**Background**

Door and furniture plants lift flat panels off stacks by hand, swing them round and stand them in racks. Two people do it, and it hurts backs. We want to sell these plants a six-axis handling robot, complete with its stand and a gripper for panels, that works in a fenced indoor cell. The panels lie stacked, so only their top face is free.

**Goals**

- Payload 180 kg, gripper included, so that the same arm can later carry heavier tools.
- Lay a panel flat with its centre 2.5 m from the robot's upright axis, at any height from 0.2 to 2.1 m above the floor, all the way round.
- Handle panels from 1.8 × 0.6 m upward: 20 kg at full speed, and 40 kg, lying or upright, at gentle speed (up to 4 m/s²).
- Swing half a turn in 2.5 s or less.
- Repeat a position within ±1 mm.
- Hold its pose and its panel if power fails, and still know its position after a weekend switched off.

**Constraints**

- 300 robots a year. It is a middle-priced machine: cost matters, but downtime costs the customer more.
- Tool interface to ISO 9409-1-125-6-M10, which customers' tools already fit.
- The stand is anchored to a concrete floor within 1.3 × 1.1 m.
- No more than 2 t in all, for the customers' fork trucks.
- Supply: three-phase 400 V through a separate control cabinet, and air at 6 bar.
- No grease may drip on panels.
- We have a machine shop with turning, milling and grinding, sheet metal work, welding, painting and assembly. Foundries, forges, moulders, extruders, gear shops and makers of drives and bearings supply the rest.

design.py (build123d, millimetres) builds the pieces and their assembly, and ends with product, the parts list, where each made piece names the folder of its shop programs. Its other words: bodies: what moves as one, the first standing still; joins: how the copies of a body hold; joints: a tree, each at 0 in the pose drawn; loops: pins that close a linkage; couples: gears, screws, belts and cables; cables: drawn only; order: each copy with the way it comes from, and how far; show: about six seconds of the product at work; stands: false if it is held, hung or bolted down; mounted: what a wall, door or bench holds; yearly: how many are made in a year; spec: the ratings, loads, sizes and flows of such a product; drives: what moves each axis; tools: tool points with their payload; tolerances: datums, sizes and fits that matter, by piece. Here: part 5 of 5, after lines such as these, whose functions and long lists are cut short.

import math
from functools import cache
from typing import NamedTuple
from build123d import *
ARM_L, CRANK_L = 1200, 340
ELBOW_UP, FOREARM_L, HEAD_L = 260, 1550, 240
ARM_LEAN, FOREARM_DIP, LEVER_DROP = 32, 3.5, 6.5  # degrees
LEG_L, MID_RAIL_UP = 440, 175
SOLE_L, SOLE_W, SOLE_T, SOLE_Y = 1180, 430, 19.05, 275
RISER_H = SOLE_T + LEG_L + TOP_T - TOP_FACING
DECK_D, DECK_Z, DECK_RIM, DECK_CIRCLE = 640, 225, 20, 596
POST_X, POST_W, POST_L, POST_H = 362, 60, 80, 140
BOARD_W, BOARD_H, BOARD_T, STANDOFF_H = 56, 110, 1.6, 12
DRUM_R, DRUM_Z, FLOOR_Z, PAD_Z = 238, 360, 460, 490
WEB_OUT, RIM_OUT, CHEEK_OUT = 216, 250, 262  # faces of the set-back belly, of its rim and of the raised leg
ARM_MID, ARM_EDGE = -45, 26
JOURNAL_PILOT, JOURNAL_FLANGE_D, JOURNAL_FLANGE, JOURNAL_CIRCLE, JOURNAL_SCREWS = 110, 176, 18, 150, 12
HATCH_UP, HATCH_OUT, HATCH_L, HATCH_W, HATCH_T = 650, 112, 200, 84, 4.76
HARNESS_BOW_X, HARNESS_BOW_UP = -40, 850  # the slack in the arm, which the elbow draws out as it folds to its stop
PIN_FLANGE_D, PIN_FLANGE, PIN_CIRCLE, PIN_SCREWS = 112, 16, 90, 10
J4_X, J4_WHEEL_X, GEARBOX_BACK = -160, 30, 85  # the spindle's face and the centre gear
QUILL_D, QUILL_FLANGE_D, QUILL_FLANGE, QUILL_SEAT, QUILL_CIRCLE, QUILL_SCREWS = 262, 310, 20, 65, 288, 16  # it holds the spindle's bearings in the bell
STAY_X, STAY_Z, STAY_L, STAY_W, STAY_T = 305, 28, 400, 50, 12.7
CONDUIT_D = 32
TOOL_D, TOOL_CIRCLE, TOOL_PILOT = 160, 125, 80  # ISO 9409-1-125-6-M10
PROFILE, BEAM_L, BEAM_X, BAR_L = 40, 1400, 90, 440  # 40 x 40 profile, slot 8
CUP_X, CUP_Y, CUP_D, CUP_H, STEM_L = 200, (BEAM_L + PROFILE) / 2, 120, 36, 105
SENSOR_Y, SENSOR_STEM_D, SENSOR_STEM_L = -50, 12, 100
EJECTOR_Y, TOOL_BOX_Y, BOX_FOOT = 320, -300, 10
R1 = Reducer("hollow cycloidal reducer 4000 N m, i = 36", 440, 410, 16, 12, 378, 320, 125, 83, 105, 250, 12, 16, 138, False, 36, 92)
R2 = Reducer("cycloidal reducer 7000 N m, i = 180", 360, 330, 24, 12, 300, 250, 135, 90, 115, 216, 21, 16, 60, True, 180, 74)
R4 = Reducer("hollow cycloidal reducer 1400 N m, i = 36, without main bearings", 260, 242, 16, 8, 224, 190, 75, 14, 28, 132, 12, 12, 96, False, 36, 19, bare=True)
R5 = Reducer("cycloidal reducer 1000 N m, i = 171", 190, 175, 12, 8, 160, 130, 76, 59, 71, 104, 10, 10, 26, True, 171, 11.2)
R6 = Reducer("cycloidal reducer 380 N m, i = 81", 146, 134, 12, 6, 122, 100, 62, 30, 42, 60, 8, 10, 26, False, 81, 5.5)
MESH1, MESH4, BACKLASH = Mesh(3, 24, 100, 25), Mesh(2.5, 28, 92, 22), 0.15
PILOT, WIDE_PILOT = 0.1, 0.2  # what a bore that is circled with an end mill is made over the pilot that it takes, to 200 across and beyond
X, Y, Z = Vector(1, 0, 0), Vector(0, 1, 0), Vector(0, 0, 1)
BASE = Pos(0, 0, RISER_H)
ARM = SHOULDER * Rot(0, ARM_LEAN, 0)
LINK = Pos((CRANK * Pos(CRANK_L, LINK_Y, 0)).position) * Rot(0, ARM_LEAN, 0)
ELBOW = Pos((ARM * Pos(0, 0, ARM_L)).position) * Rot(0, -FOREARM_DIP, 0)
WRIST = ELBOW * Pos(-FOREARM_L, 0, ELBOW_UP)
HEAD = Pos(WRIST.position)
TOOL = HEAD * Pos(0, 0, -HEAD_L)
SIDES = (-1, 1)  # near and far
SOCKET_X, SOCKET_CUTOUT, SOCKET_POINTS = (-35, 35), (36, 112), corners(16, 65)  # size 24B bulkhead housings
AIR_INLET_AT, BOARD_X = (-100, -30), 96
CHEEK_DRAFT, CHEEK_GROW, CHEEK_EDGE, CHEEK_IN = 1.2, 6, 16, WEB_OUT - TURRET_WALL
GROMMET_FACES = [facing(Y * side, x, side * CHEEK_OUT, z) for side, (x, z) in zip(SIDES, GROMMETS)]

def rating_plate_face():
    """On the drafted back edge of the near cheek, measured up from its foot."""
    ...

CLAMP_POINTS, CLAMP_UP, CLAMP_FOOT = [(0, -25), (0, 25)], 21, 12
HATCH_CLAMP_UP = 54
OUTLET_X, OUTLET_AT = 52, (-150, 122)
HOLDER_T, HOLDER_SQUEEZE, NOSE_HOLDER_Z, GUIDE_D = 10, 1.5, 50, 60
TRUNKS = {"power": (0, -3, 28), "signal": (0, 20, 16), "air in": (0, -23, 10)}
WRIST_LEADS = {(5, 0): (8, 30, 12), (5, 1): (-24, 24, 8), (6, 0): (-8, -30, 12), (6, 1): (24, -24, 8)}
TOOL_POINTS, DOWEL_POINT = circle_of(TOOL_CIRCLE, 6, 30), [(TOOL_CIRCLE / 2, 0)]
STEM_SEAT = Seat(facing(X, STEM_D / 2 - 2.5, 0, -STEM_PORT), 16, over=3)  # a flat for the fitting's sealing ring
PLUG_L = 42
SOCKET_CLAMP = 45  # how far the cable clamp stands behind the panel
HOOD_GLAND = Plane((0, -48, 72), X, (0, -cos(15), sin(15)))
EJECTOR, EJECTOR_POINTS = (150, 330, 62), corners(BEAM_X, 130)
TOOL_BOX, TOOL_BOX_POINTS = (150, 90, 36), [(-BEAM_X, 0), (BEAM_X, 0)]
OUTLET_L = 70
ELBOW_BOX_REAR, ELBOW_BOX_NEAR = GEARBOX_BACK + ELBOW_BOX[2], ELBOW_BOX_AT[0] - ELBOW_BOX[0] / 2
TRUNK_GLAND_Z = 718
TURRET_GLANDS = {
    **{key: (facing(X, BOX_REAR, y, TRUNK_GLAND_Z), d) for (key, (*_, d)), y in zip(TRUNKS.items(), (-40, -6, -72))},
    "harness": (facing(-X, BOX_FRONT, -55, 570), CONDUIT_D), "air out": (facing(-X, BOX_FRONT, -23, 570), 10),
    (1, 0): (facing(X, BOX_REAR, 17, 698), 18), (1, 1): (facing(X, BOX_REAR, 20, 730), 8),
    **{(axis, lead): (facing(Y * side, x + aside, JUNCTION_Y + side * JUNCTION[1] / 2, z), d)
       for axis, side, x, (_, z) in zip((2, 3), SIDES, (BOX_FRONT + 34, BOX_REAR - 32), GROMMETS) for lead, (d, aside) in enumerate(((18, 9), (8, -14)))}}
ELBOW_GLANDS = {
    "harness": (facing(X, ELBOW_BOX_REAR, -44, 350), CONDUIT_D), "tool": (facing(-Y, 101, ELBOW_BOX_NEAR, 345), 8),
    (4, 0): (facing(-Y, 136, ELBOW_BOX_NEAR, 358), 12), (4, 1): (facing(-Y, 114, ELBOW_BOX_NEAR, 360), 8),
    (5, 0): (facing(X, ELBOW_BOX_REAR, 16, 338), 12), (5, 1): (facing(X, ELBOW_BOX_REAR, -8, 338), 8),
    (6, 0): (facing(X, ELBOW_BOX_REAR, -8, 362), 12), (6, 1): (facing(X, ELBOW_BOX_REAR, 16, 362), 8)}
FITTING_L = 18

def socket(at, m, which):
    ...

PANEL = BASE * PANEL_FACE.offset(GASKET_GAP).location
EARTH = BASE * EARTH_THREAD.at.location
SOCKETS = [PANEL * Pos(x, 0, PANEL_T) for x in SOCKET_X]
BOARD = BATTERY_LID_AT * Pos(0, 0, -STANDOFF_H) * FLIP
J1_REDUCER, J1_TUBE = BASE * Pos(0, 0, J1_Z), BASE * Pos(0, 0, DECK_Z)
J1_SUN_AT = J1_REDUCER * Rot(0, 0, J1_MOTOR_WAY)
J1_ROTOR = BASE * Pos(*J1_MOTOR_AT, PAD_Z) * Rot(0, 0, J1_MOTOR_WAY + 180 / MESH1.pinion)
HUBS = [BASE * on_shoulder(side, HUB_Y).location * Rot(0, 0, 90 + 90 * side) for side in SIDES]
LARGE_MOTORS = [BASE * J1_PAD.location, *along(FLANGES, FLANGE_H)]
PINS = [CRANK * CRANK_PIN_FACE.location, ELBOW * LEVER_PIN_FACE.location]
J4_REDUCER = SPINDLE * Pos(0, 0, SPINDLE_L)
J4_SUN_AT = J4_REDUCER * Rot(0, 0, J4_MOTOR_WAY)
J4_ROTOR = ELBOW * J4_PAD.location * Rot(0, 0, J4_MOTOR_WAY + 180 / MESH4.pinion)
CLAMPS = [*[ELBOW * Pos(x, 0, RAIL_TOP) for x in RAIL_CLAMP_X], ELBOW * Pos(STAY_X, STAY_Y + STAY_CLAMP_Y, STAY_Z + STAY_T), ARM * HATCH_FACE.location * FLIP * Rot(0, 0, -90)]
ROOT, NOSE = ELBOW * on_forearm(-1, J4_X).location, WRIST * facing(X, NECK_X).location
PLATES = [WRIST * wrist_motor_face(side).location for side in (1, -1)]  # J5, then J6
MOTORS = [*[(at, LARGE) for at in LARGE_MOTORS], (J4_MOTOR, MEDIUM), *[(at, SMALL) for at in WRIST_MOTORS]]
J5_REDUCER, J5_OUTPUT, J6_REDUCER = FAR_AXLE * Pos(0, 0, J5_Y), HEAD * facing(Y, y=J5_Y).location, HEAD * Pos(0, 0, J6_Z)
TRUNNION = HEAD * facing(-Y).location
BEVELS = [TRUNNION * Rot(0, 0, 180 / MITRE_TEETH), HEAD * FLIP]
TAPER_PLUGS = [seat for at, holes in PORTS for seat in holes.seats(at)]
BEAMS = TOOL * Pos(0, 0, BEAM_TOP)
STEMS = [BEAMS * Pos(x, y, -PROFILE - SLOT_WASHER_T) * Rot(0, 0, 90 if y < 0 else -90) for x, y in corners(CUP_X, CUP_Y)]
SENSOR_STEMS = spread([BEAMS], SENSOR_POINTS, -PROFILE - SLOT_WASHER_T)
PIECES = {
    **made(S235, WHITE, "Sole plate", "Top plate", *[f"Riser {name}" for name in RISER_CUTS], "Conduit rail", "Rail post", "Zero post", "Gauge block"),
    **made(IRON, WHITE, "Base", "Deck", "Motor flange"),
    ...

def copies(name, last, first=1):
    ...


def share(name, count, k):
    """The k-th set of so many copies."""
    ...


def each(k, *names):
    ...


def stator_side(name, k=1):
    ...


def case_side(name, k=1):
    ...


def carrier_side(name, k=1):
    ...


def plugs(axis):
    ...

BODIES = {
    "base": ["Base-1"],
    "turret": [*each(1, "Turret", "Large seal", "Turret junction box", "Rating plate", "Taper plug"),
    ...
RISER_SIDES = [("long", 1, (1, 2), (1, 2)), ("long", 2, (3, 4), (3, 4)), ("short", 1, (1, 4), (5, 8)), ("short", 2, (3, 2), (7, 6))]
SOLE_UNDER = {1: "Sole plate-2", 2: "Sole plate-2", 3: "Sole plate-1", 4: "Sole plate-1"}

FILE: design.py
WELDS = [
    *[(f"Riser leg-{leg}", plate) for leg, sole in SOLE_UNDER.items() for plate in (sole, "Top plate-1")],
    *[(f"Riser {side} rail-{k}", "Top plate-1") for side, k, *_ in RISER_SIDES],
    *[pair for side, k, legs, braces in RISER_SIDES for leg, n in zip(legs, braces) for pair in (
        (f"Riser {side} rail-{k}", f"Riser leg-{leg}"), (f"Riser stub-{n}", f"Riser leg-{leg}"),
        *[(f"Riser brace-{n}", other) for other in (SOLE_UNDER[leg], f"Riser {side} rail-{k}", f"Riser stub-{n}", f"Riser {side} tie-{k}")])],
    ("Forearm pipe-1", "Forearm root-1"), ("Forearm pipe-1", "Forearm nose-1"), ("Conduit rail-1", "Rail post-1"),
]

# Lip seals and m6 dowels are drawn at their nominal sizes, without the oversize that holds them
PRESSED = [
    *[(name, "Link-1") for name in copies("Link bearing cup", 4) + copies("Link seal", 4)],
    *[(name, "Lower arm-1") for name in copies("Elbow bearing cup", 2) + copies("Elbow seal", 2) + copies("Stop pin", 3)],
    *[(f"Buffer-{k}", f"Stop pin-{k}") for k in (1, 2, 3)], *[(name, "J1 cable tube-1") for name in copies("J1 cable holder", 2)], ("Wrist cable holder-1", "Forearm nose-1"),
    ("Shaft seal-1", "J5 input cap-1"), ("Sleeve seal-1", "Trunnion-1"),
    *[(name, "Turret-1") for name in ["Large seal-1", *copies("Cheek grommet", 2)]], ("Large seal-2", "Wrist body-1"), ("J4 tube seal-1", "J4 gear cover-1"),
    *[pair for k in (2, 3) for pair in ((f"Shaft bearing outer-{k}", "Trunnion-1"), (f"Shaft bearing inner-{k}", "Bevel shaft-1"))],
    ("Trunnion bearing inner-1", "Trunnion-1"), ("Shaft bearing inner-1", "J5 reducer input-1"), ("J6 bearing inner-1", "J6 reducer input-1"),
    *[(name, f"Link pin-{k}") for k, holder in ((1, "Crank-1"), (2, "Elbow housing-1")) for name in [holder, *share("Link bearing cone", 2, k)]],
    *[(name, "Elbow pin-1") for name in ["Elbow housing-1", *copies("Elbow bearing cone", 2)]], ("Hub bearing outer-1", "Crank-1"),
    *[(name, "J4 quill-1") for name in ["Spindle seal-1", *copies("Spindle bearing cup", 2)]], *[(name, "J4 spindle-1") for name in copies("Spindle bearing cone", 2)],
    ("Tool dowel-1", "Tool flange-1"), *[(name, "Base-1") for name in copies("Base dowel", 4, 3)],
    *[(name, "Top plate-1") for name in copies("Base dowel", 2)], *[(name, "Elbow housing-1") for name in copies("Cover dowel", 2)],
    *[(name, f"Gripper bar-{k}") for k in (1, 2) for name in share("Beam cap", 2, k)],
]
# Rings slide into their aluminium seats; retaining compound for 150 C sets once the reducer has lined them up
BONDED = [
    ("Trunnion bearing outer-1", "Wrist body-1"), ("Shaft bearing outer-1", "J5 input cap-1"), ("J6 bearing outer-1", "Wrist head-1"),
    ("Link buffer-1", "Link-1"), ("Rating plate-1", "Turret-1"),
]
# The screwed faces of the gear cases have a bead of flange sealant, which is neither drawn nor listed


# ---------------------------------------------------------------- product: joints and drives
def axis_of(at):
    return at.z_axis.direction


def hinge(name, on, moves, at, axis, limits=None, pose=0, **more):
    """The limits are the controller's; the pose is where the axis stands as drawn."""
    span = {"range": [limit - pose for limit in limits]} if limits else {}
    return {"name": name, "type": "hinge", "on": on, "moves": moves, "at": tuple(at.position), "axis": tuple(axis), **span, **more}


BACK, ARM_UP, ELBOW_TOP = axis_of(J4_REDUCER), axis_of(ARM), axis_of(ELBOW)
# J1 turns all the way round, so it has no fixed stop; the buffers of J2 meet the turret's lugs at -78 and +100 degrees.
# J3 counts from the level, and raises the forearm by 80 degrees. J2 and J3 each have their whole range, but not in every pose of the other:
# the controller keeps the angle between lower arm and crank from 25 to 155 degrees. At 21 the crank's horn meets the arm's far buffer,
# and at 156 its hub meets the link's buffer; these stop J3. The ranges are listed as if they were free of each other
JOINTS = [
    hinge("J1", "base", "turret", J1_REDUCER, Z, (-180, 180)),
    hinge("J2", "turret", "lower arm", HUBS[0], -Y, (-75, 95), -ARM_LEAN, after={"J3": -13}),
    hinge("J3", "turret", "crank", HUBS[1], Y, (-166, 80), -FOREARM_DIP, after={"J2": 68}),
    hinge("elbow pivot", "lower arm", "elbow", ELBOW, Y),
    hinge("link pivot", "crank", "link", LINK, Y),
    hinge("J4", "elbow", "forearm", J4_REDUCER, BACK, (-280, 280)),
    hinge("J5", "forearm", "head", HEAD, Y, (-120, 120), FOREARM_DIP - 90),
    hinge("J6", "head", "tool", J6_REDUCER, Z, (-2700, 2700)),
    *[hinge(body, on, body, at, axis) for body, on, at, axis in (
        ("J1 sun", "turret", J1_SUN_AT, Z), ("J1 rotor", "turret", J1_ROTOR, Z), ("J2 rotor", "turret", LARGE_MOTORS[1], -Y), ("J3 rotor", "turret", LARGE_MOTORS[2], Y),
        ("J4 sun", "elbow", J4_SUN_AT, BACK), ("J4 rotor", "elbow", J4_ROTOR, BACK), ("J5 input", "forearm", J5_REDUCER, Y), ("J5 rotor", "forearm", PLATES[0], Y),
        ("J6 input", "head", J6_REDUCER, Z), ("J6 shaft", "head", TRUNNION, Y), ("J6 rotor", "forearm", PLATES[1], Y))],
]
COUPLES = [
    {"follows": "J1 sun", "drive": "J1", "ratio": -R1.ratio, "between": each(1, "J1 reducer input", "J1 reducer carrier"), "unit": True},
    {"follows": "J1 rotor", "drive": "J1 sun", "ratio": -MESH1.wheel / MESH1.pinion, "between": each(1, "J1 pinion", "J1 centre gear")},
    {"follows": "J2 rotor", "drive": "J2", "ratio": R2.ratio, "between": each(1, "Shoulder reducer input", "Shoulder reducer carrier"), "unit": True},
    {"follows": "J3 rotor", "drive": "J3", "ratio": R2.ratio, "between": each(2, "Shoulder reducer input", "Shoulder reducer carrier"), "unit": True},
    {"follows": "J4 sun", "drive": "J4", "ratio": R4.ratio, "between": each(1, "J4 reducer input", "J4 reducer carrier"), "unit": True},
    {"follows": "J4 rotor", "drive": "J4 sun", "ratio": -MESH4.wheel / MESH4.pinion, "between": each(1, "J4 pinion", "J4 centre gear")},
    {"follows": "J5 input", "drive": "J5", "ratio": R5.ratio, "between": each(1, "J5 reducer input", "J5 reducer carrier"), "unit": True},
    {"follows": "J5 rotor", "drive": "J5 input", "between": each(1, "Motor pulley", "Plain pulley"), "belt": "Timing belt-1"},
    {"follows": "J6 input", "drive": "J6", "ratio": R6.ratio, "between": each(1, "J6 reducer input", "J6 reducer carrier"), "unit": True},
    {"follows": "J6 shaft", "drive": "J6 input", "ratio": -1, "between": each(1, "Mitre gear", "J6 mitre gear")},
    {"follows": "J6 rotor", "drive": "J6 shaft", "between": each(2, "Motor pulley", "Plain pulley"), "belt": "Timing belt-2"},  # it also turns by J5's angle
]


def drive(joint, motor, k, rated, peak, speed, **more):
    return {"joint": joint, "by": each(k, f"{motor} motor stator", f"{motor} motor rotor"), "rated": rated, "peak": peak, "speed": speed, "brake": True, **more}


# Rated: the lesser of the reducer's rating and the motor's torque x ratio x 0.85. With 180 kg, gripper included, centred as far out as the cups,
# weight asks at most 6950 N m of J2 (lower arm level), 5100 of J3, and 870 of J4 and J5.
# Torque and speed are separate limits: a motor gives its peak torque up to about half of the top speed. With the full load at full reach J1 gets there in 0.6 s,
# and J2 and J3 in 0.3 s on two thirds of their peak; the top speeds are for lighter loads and shorter reaches.
DRIVES = [drive("J1", "Large", 1, 4000, 10000, 140), drive("J2", "Large", 2, 7000, 17500, 125), drive("J3", "Large", 3, 7000, 17500, 130),
          drive("J4", "J4", 1, 1350, 3500, 190), drive("J5", "Wrist", 1, 930, 2300, 190), drive("J6", "Wrist", 2, 380, 950, 400, **{"with": "J5"})]


# ---------------------------------------------------------------- product: order of assembly
def put(names, way=None, travel=0, **more):
    return {"put": [names] if isinstance(names, str) else names, **({"from": tuple(way), "travel": travel} if travel else {}), **more}


def group(name, steps, *how, **more):
    """Built aside, and then put in."""
    return {"group": name, "steps": steps}, put(f"@{name}", *how, **more)


def both(name, travel, last=2, first=1):
    """Odd copies come from the near side, even ones from the far side."""
    return [put(copies(name, last, first)[k::2], Y * side, travel) for k, side in enumerate(SIDES)]


def halves(names, at, travel):
    """A circle of screws round something that overhangs them: each half comes in from its own side."""
    lift, count = axis_of(at) * travel, len(names) // 2
    return [put(half, path=[tuple(lift), tuple(at.y_axis.direction * 200 * side)]) for half, side in ((names[:count], 1), (names[count:], -1))]


def motor_unit(name, k=1):
    return stator_side(name, k) + each(k, f"{name} motor rotor")


def reducer_unit(name, k=1):
    return case_side(name, k) + carrier_side(name, k) + each(k, f"{name} reducer input")


def plugged(k, travel=30):
    return put(plugs(k), axis_of(socket(*MOTORS[k - 1], 0)), travel)


def covered(cover, k):
    at, m = MOTORS[k - 1]
    screws = [put(share("Cover screw", 2, 2 * k - (side < 0)), at.x_axis.direction * side, 20) for side in SIDES]
    return [put(cover, axis_of(at), m.encoder + 20), *screws, plugged(k)]


def shoulder_steps(k, out):
    motor = [put(motor_unit("Large", k + 1)), put(f"Large motor ring-{k + 1}", -out, 90), put(f"Shoulder reducer input-{k}", -out, 80), put(f"Input screw-{k}", -out, 50)]
    return [put(case_side("Shoulder", k) + carrier_side("Shoulder", k), out, 160), put(share("Shoulder output screw", R2.out_count, k), out, 160),
            put(f"Motor flange-{k}", out, 40), put(share("Shoulder case screw", 24, k), out, 80), put(share("Grease plug", 2, k), out, 20),
            *group(f"J{k + 1} motor", motor, out, 130), put(share("Large motor screw", 4, k + 1), out, 300), *covered(f"Large motor cover-{k + 1}", k + 1),
            put(f"Gauge block-{k}", out, 320), put(share("Gauge screw", 2, k), out, 330)]


def link_pin_steps(k, out):
    return [put(f"Link pin-{k}", out, 40), put(share("Pin flange screw", PIN_SCREWS, k), out, 100)]


def link_cap_steps(k, out):
    return [put(f"Link cap-{k}", out, 30), put(share("Pin screw", 2, k), out, 40)]


def mitre_steps(gear, k):
    out = -axis_of(BEVELS[k - 1])
    return [put(f"Mitre key-{k}", BEVELS[k - 1].x_axis.direction, 20), *[put(name, out, 30) for name in (gear, *each(k, "Mitre washer", "Mitre screw"))]]


def taper_plugs(*numbers):
    return [put(f"Taper plug-{k}", axis_of(TAPER_PLUGS[k - 1]), 20) for k in numbers]


def wrist_motor_steps(k, out):
    motor = [put(motor_unit("Wrist", k)), put(f"Motor plate-{k}", out, 40), put(share("Wrist motor screw", 4, k), -out, 200), put(f"Motor pulley-{k}", out, 30), put(f"Pulley screw-{k}", out, 20)]
    return [put(f"Plain pulley-{k}", out, 30), put(f"Pulley screw-{k + 2}", out, 20), *group(f"J{k + 4} motor", motor, out, 210), put(share("Plate screw", 4, k), out, 50),
            put(f"Timing belt-{k}", out, 30), plugged(k + 4, 150), put(f"Wrist cover-{k}", out, 50), put(share("Wrist cover screw", 5, k), out, 60)]


PANEL_OUT = axis_of(PANEL)
PANEL_STEPS = [
    put("Connector panel-1"), put(copies("Base socket", 2), PANEL_OUT, 60), put(copies("Socket screw", 8), PANEL_OUT, 40), put("Air inlet-1", PANEL_OUT, 30),
    put("Air inlet nut-1", -PANEL_OUT, 50)]
BATTERY_STEPS = [
    put("Battery lid-1"), put(copies("Standoff", 4), -PANEL_OUT, 30), put(share("Board screw", 4, 2), PANEL_OUT, 40),
    put("Battery board-1", -PANEL_OUT, 30), put(share("Board screw", 4, 1), -PANEL_OUT, 20)]
TURRET_STEPS = [
    put("Turret-1"), *group("J1 reducer", [put(reducer_unit("J1")), put("J1 centre gear-1", Z, 30), put(share("Gear screw", 6, 1), Z, 40)], -Z, 100),
    put(copies("J1 case screw", 15), -Z, 130), put("Rating plate-1", rating_plate_face().z_dir, 20)]
BASE_STEPS = [
    put("Base-1"), put("Deck-1", Z, 30), put(copies("Deck screw", 24), Z, 140), *group("turret", TURRET_STEPS, Z, 100), put(copies("J1 output screw", 12), -Z, 300),
    put("J1 cable tube-1", -Z, 500), put(copies("J1 tube screw", 4), -Z, 260), put("J1 cable holder-1", -Z, 260), put("J1 cable holder-2", Z, 40), put("Large seal-1", Z, 40), *taper_plugs(1, 2)]
CRANK_STEPS = [put("Crank-1"), put(each(1, "Hub bearing inner", "Hub bearing outer"), Y, 60), *link_pin_steps(1, Y)]
ARM_STEPS = [
    put("Lower arm-1"), *both("Elbow bearing cup", 60), put("Elbow sleeve-1", Y, 160), *both("Elbow bearing cone", 60), *both("Elbow seal", 30), *both("Elbow spacer", 30), *taper_plugs(12, 13),
    put(copies("Stop pin", 2), -Y, 50), put(copies("Buffer", 2), -Y, 50), put("Stop pin-3", Y, 50), put("Buffer-3", Y, 50),
    *group("hatch", [put("Arm hatch-1"), *[put(names, axis_of(CLAMPS[4]), 90) for names in ("Harness clamp-1", share("Clamp screw", 2, 5))]], ARM.x_axis.direction, 90),
    put(copies("Hatch screw", 2), ARM.x_axis.direction, 20), put("Hub journal-1", Y, 20), put(copies("Journal screw", JOURNAL_SCREWS), Y, 130), *group("crank", CRANK_STEPS, Y, 110)]
LINK_STEPS = [
    put("Link-1"), *both("Link bearing cup", 50, 4), put(copies("Link sleeve", 2), Y, 50), *both("Link bearing cone", 50, 4), *both("Link seal", 20, 4),
    put("Link buffer-1", -LINK.x_axis.direction, 20), *taper_plugs(14, 15, 16, 17)]
SPINDLE_STEPS = [
    put("J4 quill-1"), put("Spindle bearing cup-1", -BACK, 70), put("Spindle bearing cup-2", BACK, 70), put("Spindle seal-1", -BACK, 30),
    *group("spindle", [put("J4 spindle-1"), put("Spindle bearing cone-1", BACK, 90)], -BACK, 110), put("Spindle bearing cone-2", BACK, 60), put("Spindle shim-1", BACK, 30),
    put(each(1, "J4 reducer case", "J4 reducer input") + carrier_side("J4"), BACK, 30), put(copies("Spindle screw", R4.out_count), -BACK, 130), put(copies("J4 case screw", R4.count), BACK, 90)]
FOREARM_STEPS = [
    put("Forearm root-1"), put("Forearm pipe-1", -BACK, 20), put("Forearm nose-1", -BACK, 20), put("J4 cable tube-1", BACK, 20), put(copies("J4 tube screw", 4), BACK, 270),
    put("Wrist cable holder-1", -BACK, 80)]
HEAD_STEPS = [
    put("Wrist head-1"),
    *group("J6 input", [put("J6 reducer input-1"), put(each(1, "J6 bearing inner", "J6 bearing outer"), Z, 100), put("J6 shim-1", Z, 90), put("Gear spacer-1", Z, 90),
                        *mitre_steps("J6 mitre gear-1", 2)], -Z, 180),
    put("Bearing retainer-1", -Z, 80), put(copies("Retainer screw", 4), -Z, 90), put(case_side("J6") + carrier_side("J6"), -Z, 60), put(copies("J6 case screw", 12), -Z, 60), *taper_plugs(7, 8, 9)]
TRUNNION_STEPS = [
    put("Trunnion-1"), put(each(1, "Trunnion bearing inner", "Trunnion bearing outer"), Y, 70), put(each(2, "Shaft bearing inner", "Shaft bearing outer"), Y, 20),
    put("Bevel shaft-1", Y, 120), put("Sleeve seal-1", -Y, 70), put("Bearing sleeve-1", -Y, 110), put(each(3, "Shaft bearing inner", "Shaft bearing outer"), -Y, 60),
    put("Shim-1", Y, 30), *mitre_steps("Mitre gear-1", 1), put("Pulley spacer-1", -Y, 50), put("Shaft key-1", BEVELS[0].x_axis.direction, 20)]
WRIST_STEPS = [
    put("Wrist body-1"), put("Large seal-2", -Y, 60), *group("head", HEAD_STEPS, -Z, 220),
    put(reducer_unit("J5"), Y, 100), put(copies("J5 output screw", R5.out_count), Y, 130), put(each(1, "Shaft bearing inner", "Shaft bearing outer"), Y, 50),
    *group("J5 cap", [put("J5 input cap-1"), put("Shaft seal-1", Y, 20), *taper_plugs(5, 6)], Y, 60), put(copies("J5 case screw", 12), Y, 80), put("Shaft key-2", X, 20),
    *group("trunnion", TRUNNION_STEPS, path=[(0, -6, 0), (0, -130, 0)], lead=-260, at=tuple(HEAD.position)),  # it turns as the spiral teeth go into mesh
    put(copies("Trunnion screw", 6), -Y, 130), *wrist_motor_steps(1, Y), *wrist_motor_steps(2, -Y), *taper_plugs(10, 11)]
FRAME_STEPS = [
    put(copies("Gripper beam", 2)), put(copies("Slot nut", 12), Y, BEAM_L + 20), *both("Gripper bar", 20), *both("Slot washer", 20, 4), *both("Bar screw", 70, 4),
    *[put(copies("Beam cap", 4)[k::2], X * side, 20) for k, side in enumerate(SIDES)], put(copies("Slot washer", 10, 5), -Z, 20), put(copies("Slot washer", 14, 11), Z, 20),
    put(copies("Sensor stud", 2), -Z, 30), put(copies("Sensor stem", 2), -Z, 20),
    put(copies("Cup stem", 4), -Z, 20), put(copies("Stem screw", 4), Z, 80), put(copies("Stem fitting", 2), -Y, 20), put(copies("Stem fitting", 4, 3), Y, 20),
    put(copies("Suction plate", 4) + copies("Suction lip", 4), -Z, 20), put(copies("Panel sensor", 2), -Z, 20),
    put(each(1, "Vacuum ejector", "Tool junction box"), Z, 20), put(copies("Beam screw", 10, 5), Z, 80)]
# Each plug is listed with its motor; in the shop it comes later, on its cable
ORDER = [
    put(copies("Sole plate", 2)), put(copies("Riser leg", 4), Z, 20),
    *[put(share(f"Riser {name}", 4, k), Z, LEG_L) for name in ("stub", "brace") for k in (1, 2)],
    *[put(copies(f"Riser {name}", 2), Z, LEG_L) for name in ("long tie", "short tie", "long rail", "short rail")],
    put("Top plate-1", Z, 20), put(copies("Base dowel", 2), Z, 30), put(copies("Floor anchor", 8), Z, 40), *group("base", BASE_STEPS, Z, 40),
    *halves(share("Foot screw", 4, 1), BASE, 90), *halves(share("Foot screw", 4, 2), BASE, 90),
    *[put(f"Earth {part}-1", Z, 20) for part in ("lug", "washer", "screw")], put("Panel gasket-1", PANEL_OUT, 50), put(copies("Panel spacer", 6), PANEL_OUT, 50),
    *group("connector panel", PANEL_STEPS, PANEL_OUT, 60), put(copies("Panel screw", 6), PANEL_OUT, 50),
    *group("battery lid", BATTERY_STEPS, PANEL_OUT, 60), put(copies("Lid screw", 4), PANEL_OUT, 40),
    put(copies("Base dowel", 4, 3), Z, 30), put("Zero post-1", Z, 40), put(copies("Post screw", 2), Z, 180),
    put("Turret junction box-1", Z, 650), put(copies("Box screw", 4), Z, 700), *both("Cheek grommet", 70),
    *group("J1 motor", [put(motor_unit("Large")), *[put(f"{name}-1", -Z, 90) for name in ("Large motor ring", "J1 pinion", "Pinion washer", "Pinion screw")]], Z, 130),
    put(share("Large motor screw", 4, 1), Z, 320), *covered("Large motor cover-1", 1),
    *group("lower arm", ARM_STEPS, ARM_UP, 400), *shoulder_steps(1, -Y), *shoulder_steps(2, Y),
    *group("link", LINK_STEPS, Y, 80), *link_cap_steps(1, Y),
    *group("elbow housing", [put("Elbow housing-1"), *link_pin_steps(2, -Y), put(copies("Cover dowel", 2), BACK, 20)],
           turn={"at": tuple(PINS[1].position), "axis": tuple(Y), "angle": 40}, path=[(0, 80, 0), (0, 0, 400)]),
    put("Elbow pin-1", -Y, 330), put("Elbow cap-1", Y, 100), put(copies("Elbow screw", 4), Y, 130), *link_cap_steps(2, -Y),
    *group("J4 spindle and reducer", SPINDLE_STEPS, -BACK, 230), put(copies("Quill screw", QUILL_SCREWS), -BACK, 110), put("J4 centre gear-1", BACK, 60), put(share("Gear screw", 6, 2), BACK, 40),
    put("J4 gear cover-1", BACK, 70), put(copies("Gear cover screw", 7), BACK, 90), *taper_plugs(3, 4),
    *group("J4 motor", [put(motor_unit("J4")), *[put(name, -BACK, 70) for name in ("J4 motor ring-1", "J4 pinion-1", "Pinion washer-2", "Pinion screw-2")]], BACK, 90),
    put(copies("J4 motor screw", 4), BACK, 250), *covered("J4 motor cover-1", 4),
    *group("forearm", FOREARM_STEPS, -BACK, 270), *halves(copies("Forearm screw", 12), ROOT, 50), put("J4 tube seal-1", BACK, 30),
    put("Elbow junction box-1", BACK, 30), put(copies("Box screw", 6, 5), BACK, 90), put("Conduit outlet-1", BACK, 30), put("Blanking screw-1", -Y, 20),
    *group("wrist", WRIST_STEPS, -BACK, 30), *halves(copies("Neck screw", 12), NOSE, 60),
    put("Tool flange-1", -Z, 20), put(copies("J6 output screw", R6.out_count), -Z, 70), put("Tool dowel-1", -Z, 20),
    *group("rail", [put("Rail post-1"), put("Conduit rail-1", ELBOW_TOP, 20)], ELBOW_TOP, 50), put(copies("Rail screw", 2), ELBOW_TOP, 180),
    *[put(names, ELBOW_TOP, 50) for names in ("Harness stay-1", copies("Stay screw", 2), copies("Conduit clamp", 4), copies("Clamp screw", 8))],
    put("Gripper adapter-1", -Z, 20), put("Gripper plate-1", -Z, 20), put(copies("Tool screw", 6), -Z, 70),
    *group("suction frame", FRAME_STEPS, -Z, 80), put(copies("Beam screw", 4), Z, 30), put(copies("Base hood", 2), PANEL_OUT, 40),
]


# ---------------------------------------------------------------- product: cables and hoses
def run(body, frame, *points):
    """Points (x, y, z) or (x, y, z, way) of a cable, in a frame of the body that carries them."""
    return [(body, (frame * Pos(x, y, z)).position, (frame * Pos(way[0])).position - frame.position if way else None) for x, y, z, *way in points]


def cable(d, *runs, finish="black rubber"):
    """Where no way is given, the cable passes smoothly from the point before to the point after."""
    stops = [stop for points in runs for stop in points]
    smooth = lambda k: (stops[k + 1][1] - stops[k][1]).normalized() + (stops[k][1] - stops[k - 1][1]).normalized()
    return {"d": d, "finish": finish, "through": [[body, tuple(point), tuple((smooth(k) if way is None else way).normalized())] for k, (body, point, way) in enumerate(stops)]}


def plug(body, axis, lead):
    return run(body, socket(*MOTORS[axis - 1], lead), (0, 0, PLUG_L, Z))


def gland(body, key, sign=-1):
    """Straight through a gland into the box of the turret or the elbow, or with sign 1 out of it."""
    frame, glands = (BASE, TURRET_GLANDS) if body == "turret" else (ELBOW, ELBOW_GLANDS)
    return run(body, frame * glands[key][0].location, (0, 0, 0, Z * sign), (0, 0, 14, Z * sign))[::sign]


def trunk(key, start, **more):
    """Held only at the connector panel and at the top of the turret's box. Between them it hangs in a bow and rises freely through J1: 1.05 m, twisted by 172 degrees a metre at most."""
    x, y, d = TRUNKS[key]
    bow = run("base", BASE, (180, (y + start[0][1].Y) / 2, 50, -X), (x, y, DECK_Z - 10, Z))
    return cable(d, start, bow, run("turret", BASE, (x, y, FLOOR_Z + 25, Z), (x + 10, y - 25, TRUNK_GLAND_Z - 100, Z)), gland("turret", key), **more)


def shoulder_lead(axis, side, lead):
    x, _, z = GROMMET_FACES[axis - 2].origin + X * (6 - 16 * lead)
    way = run("turret", BASE, (x - 72, side * (435 + 25 * lead), z + 75), (x, side * (CHEEK_OUT + 20), z, Y * -side), (x, side * (CHEEK_IN - 2), z, Y * -side))
    return cable(TURRET_GLANDS[axis, lead][1], plug("turret", axis, lead), way, gland("turret", (axis, lead)))


def wrist_lead(axis, lead, y, z):
    """From a wrist motor along the forearm, where it twists by 220 degrees a metre at most, and out through the hollow of J4."""
    end = ELBOW_GLANDS[axis, lead][0].origin
    rise = (end.Z - ELBOW_UP - z) / 2
    way = run("elbow", ELBOW, (J4_X - 60, y, ELBOW_UP + z, X), (ELBOW_BOX_REAR + 14, y, ELBOW_UP + z, X), (ELBOW_BOX_REAR + 14 + rise, (y + end.Y) / 2, end.Z - rise, Z))
    held = run("forearm", NOSE, (*WRIST_LEADS[axis, lead][:2], NOSE_HOLDER_Z + HOLDER_T / 2, Z))
    return cable(ELBOW_GLANDS[axis, lead][1], plug("forearm", axis, lead), held, way, gland("elbow", (axis, lead)))


def arm_run(key, x, across):
    """From the turret's box into the slot of the hub, past the clamp on the hatch, round a bow of slack and out under the elbow."""
    y = TURRET_GLANDS[key][0].origin.Y
    return gland("turret", key, 1) + run("turret", BASE, (-372, y, 695)) + run("lower arm", ARM, (0, y, 40), *[(x, across, HATCH_UP + z, Z) for z in (-14, 14)], (HARNESS_BOW_X, y, HARNESS_BOW_UP, Z), (84, y, 1016, Vector(1, 0, 1.2)))


def to_stem(k):
    return run("tool", STEMS[k] * STEM_SEAT.at.location, (0, 0, FITTING_L + 30, -Z), (0, 0, FITTING_L, -Z))


AIR = {"finish": "#2f63b8 plastic"}
EJECTOR_NEAR, EJECTOR_FAR, TOOL_BOX_FAR = EJECTOR_Y - EJECTOR[1] / 2, EJECTOR_Y + EJECTOR[1] / 2, TOOL_BOX_Y + TOOL_BOX[1] / 2

# The controller stands in a cabinet of its own, with the fuses, the six servo amplifiers, the brake outputs and the stop button that cuts the drives.
#   Motors    3 x 400 V from the amplifiers, 29 A and 69 A at peak torque (J1 to J3), 8.5 A and 21 A (J4), 5.8 A and 15 A (J5, J6): near hood, 28 mm trunk, turret box,
#             18 mm leads of 6 mm2 to the M40 plugs of J1 to J3; 32 mm harness to the elbow box, 12 mm leads of 1.5 mm2 to the M23 plugs of J4 to J6.
#             The leads through J4 are torsion cable for 360 degrees a metre.
#             The trunk is torsion cable for 180 degrees a metre, with 12 cores each of 6, 1.5 and 0.5 mm2; all six rated currents together lose 31 W a metre in it.
#   Earth     a core in each motor lead, and a wire of 10 mm2 from the cabinet to the lug on the base.
#   Brakes    24 V 6 A from the brake outputs, a pair in each motor lead; springs close them without current.
#   Encoders  5 V 1.5 A and a serial line each: far hood, 16 mm trunk, turret box, 8 mm leads to the M17 plugs; J4 to J6 by the harness and the elbow box.
#   Backup    3.6 V, 1 mA at most, from two lithium AA cells and a 100 mA fuse on the board behind the battery lid, by a 5 mm lead to the far socket and on in the encoder lines.
#             Each cell has its own diode, so that one keeps the counts while the other is changed.
#   Tool      24 V 2 A with three inputs (panel sensors, vacuum switch) and two outputs (the ejector's supply and blow-off valves):
#             signal trunk, harness, 8 mm lead to the outlet, conduit, tool box, 5 mm leads to the sensors and, with five cores, to the ejector.
#   Air       6 bar: inlet, blue hose through J1 and the lower arm to the outlet, conduit, tool box, ejector; vacuum by 6 mm hoses through the stems to the cups.
# The gripper's conduit has slack for a quarter turn of J4 and J6, to which this cell limits them; the ranges are the bare arm's
CABLES = [
    cable(6, run("base", EARTH, (0, 27, 3.4, Y)), run("base", BASE, (POST_X, 260, 170), (350, 465, 0, -Z), (320, 500, -380), (200, 505, 3 - RISER_H, -X), (-SOLE_L / 2, 505, 3 - RISER_H, -X)), finish="#8fae2b plastic"),
    *[cable(d, run("base", at * HOOD_GLAND.location, (0, 0, 40, Z)), run("base", BASE, (545, y, -60), (465, y, -170), (340, y, -255), (200, y, -410), (40, y, d / 2 - RISER_H, -X), (-SOLE_L / 2, y, d / 2 - RISER_H, -X)))
      for d, at, y in zip((28, 22), SOCKETS, SOCKET_X)],
    cable(10, run("base", PANEL, (*AIR_INLET_AT, 23, Z)), run("base", BASE, (525, -100, 30), (515, -95, -90), (440, -70, -185), (300, 0, -300), (60, 0, 5 - RISER_H, -X), (-SOLE_L / 2, 0, 5 - RISER_H, -X)), **AIR),
    trunk("power", run("base", SOCKETS[0], (0, 0, -SOCKET_CLAMP, -Z))),
    trunk("signal", run("base", SOCKETS[1], (0, 0, -SOCKET_CLAMP, -Z))),
    trunk("air in", run("base", PANEL, (*AIR_INLET_AT, -19, -Z)), **AIR),
    cable(5, run("base", BOARD, (0, -40, BOARD_T, Z)), run("base", PANEL, (BOARD_X, 40, -110, -Z), (65, 40, -140, -X), (SOCKET_X[1], 40, -110, Z)), run("base", SOCKETS[1], (0, 40, -20, Z))),
    *[cable(TURRET_GLANDS[1, lead][1], plug("turret", 1, lead), gland("turret", (1, lead))) for lead in (0, 1)],
    *[shoulder_lead(axis, side, lead) for axis, side in zip((2, 3), SIDES) for lead in (0, 1)],
    cable(CONDUIT_D, arm_run("harness", HATCH_OUT - HATCH_CLAMP_UP, ARM_MID), run("elbow", ELBOW, (68, -55, -104), (175, -70, 28)), run("elbow", CLAMPS[3], (-20, 0, CLAMP_UP, X), (20, 0, CLAMP_UP, X)),
          run("elbow", ELBOW, (440, -55, 190, Z), (335, -44, 318)), gland("elbow", "harness")),
    cable(10, arm_run("air out", HATCH_OUT - HATCH_CLAMP_UP, ARM_MID + 28), run("elbow", ELBOW, (68, -24, -100), (170, -38, 20), (STAY_X, -36, STAY_Z + STAY_T + 8, X), (468, -55, 185, Z), (335, -82, 325), (215, -102, 310, -X), (95, -150, 314),
                                        (45, -228, 285), (48, -236, 165), (OUTLET_X + 14, OUTLET_AT[0] - 24, OUTLET_AT[1], Y)), **AIR),
    *[cable(ELBOW_GLANDS[4, lead][1], plug("elbow", 4, lead), run("elbow", ELBOW, (200, -146, 378 + 14 * lead, -X)), gland("elbow", (4, lead))) for lead in (0, 1)],
    cable(8, gland("elbow", "tool", 1), run("elbow", ELBOW, (75, -200, 335), (58, -256, 230, -Z), (OUTLET_X + 28, -230, 145), (OUTLET_X + 35, OUTLET_AT[0] - 24, OUTLET_AT[1], Y)), **AIR),
    wrist_lead(5, 0, 8, 4), wrist_lead(5, 1, -8, 6), wrist_lead(6, 0, -8, -9), wrist_lead(6, 1, 8, -9),
    cable(CONDUIT_D, run("elbow", ELBOW, (OUTLET_X + OUTLET_L, *OUTLET_AT, X), (270, -160, 80), (385, -140, 195), (320, -90, 455), (205, -30, 585)),
          *[run("elbow", at, (20, 0, CLAMP_UP, -X), (-20, 0, CLAMP_UP, -X)) for at in CLAMPS[2::-1]], run("elbow", ELBOW, (-1350, -10, 600)),
          run("forearm", WRIST, (-125, -70, 140)), run("tool", BEAMS, (-140, -215, 200), (-50, TOOL_BOX_Y, TOOL_BOX[2], -Z))),
    *[cable(d, run("tool", BEAMS, (x, TOOL_BOX_FAR, 24, Y), (x + side * 45, -100, 30, Y), (x + side * 45, 30, 30, Y), (x, EJECTOR_NEAR, 30, Y)), **more) for d, x, side, more in ((10, 60, 1, AIR), (5, -60, -1, {}))],
    *[cable(6, run("tool", BEAMS, (side * 40, EJECTOR_FAR, 30, Y), (side * 45, EJECTOR_FAR + 40, -20, -Z), (side * 130, EJECTOR_FAR + 60, -85)), to_stem(k), **AIR) for k, side in enumerate((1, -1))],
    *[cable(6, run("tool", BEAMS, (side * 14, EJECTOR_FAR, 30, Y), (side * 14, EJECTOR_FAR + 28, 4, -Z), (side * 14, EJECTOR_FAR, -22, -Y), (side * 45, 140, -22, -Y), (side * 45, -450, -22, -Y), (side * 75, -550, -75)), to_stem(k), **AIR) for k, side in ((2, -1), (3, 1))],
    *[cable(5, run("tool", BEAMS, (side * 20, TOOL_BOX_FAR, 24, Y), (side * 22, -215, -20, -Z), (side * 60, -130, -75)), run("tool", at, (0, -14, -SENSOR_STEM_L - 8, Y))) for at, side in zip(SENSOR_STEMS, SIDES)],
]

SHOW = [
    {"move": {"J2": 72, "J3": -32, "J5": 32}, "seconds": 1.3},
    {"move": {"J2": 30, "J3": -5, "J5": 5}, "seconds": 1},
    {"move": {"J1": 160, "J6": -90}, "seconds": 1.6},
    {"move": {"J2": 60, "J3": -15, "J4": 90, "J5": 20}, "seconds": 1},
    {"move": {"J1": 0, "J2": 0, "J3": 0, "J4": 0, "J5": 0, "J6": 0}, "seconds": 1.6},
]
PAYLOAD_KG, ROBOT_KG, RISER_KG, GRIPPER_KG = 180, 1290, 390, 20

product = {
    "name": "Six-axis handling robot with parallelogram arm, riser and suction frame",
    "yearly": 300,
    "pieces": PIECES,
    "bodies": BODIES,
    "joins": [[*pair, "weld"] for pair in WELDS] + [[*pair, "press"] for pair in PRESSED] + [[*pair, "glue"] for pair in BONDED],
    "joints": JOINTS,
    "loops": [{"between": ["link", "elbow"], "at": tuple((LINK * Pos(0, 0, ARM_L)).position), "axis": tuple(Y)}],
    "couples": COUPLES,
    "drives": DRIVES,
    "tools": [{"on": "Tool flange-1", "at": tuple(TOOL.position), "payload_kg": PAYLOAD_KG}],
    "cables": CABLES,
    "order": ORDER,
    "show": SHOW,
    "spec": {"grams": 1000 * (ROBOT_KG + RISER_KG + GRIPPER_KG), "mates": [["Tool flange-1", f"PCD {TOOL_CIRCLE}"]],
             "flows": [{"of": "air", "bar": 0.7, "in": tuple((at * STEM_SEAT.at.offset(FITTING_L - 2).location).position), "out": tuple((at * Pos(0, 0, -STEM_L - 20)).position), "bore": 2.5}
                       for at in STEMS[:1]]},
    "tolerances": {"together": [["Elbow housing", "J4 gear cover"]],  # their dowel holes are reamed through both, once the backlash is set
                   "Tool flange": {"datums": [[0, 70, 0], [TOOL_PILOT / 2, 0, 4]], "features": [{"at": [*DOWEL_POINT[0], 6], "d": 10, "size": "H7", "position": 0.03}]},
                   "Gripper adapter": {"datums": [[0, 50, 0], [(TOOL_PILOT - PILOT) / 2, 0, 3]], "features": [{"at": [*DOWEL_POINT[0], -6], "d": 10, "size": "H7", "position": 0.03}]}},
    "stands": False,
    "mounted": copies("Sole plate", 2) + copies("Floor anchor", 8),
}
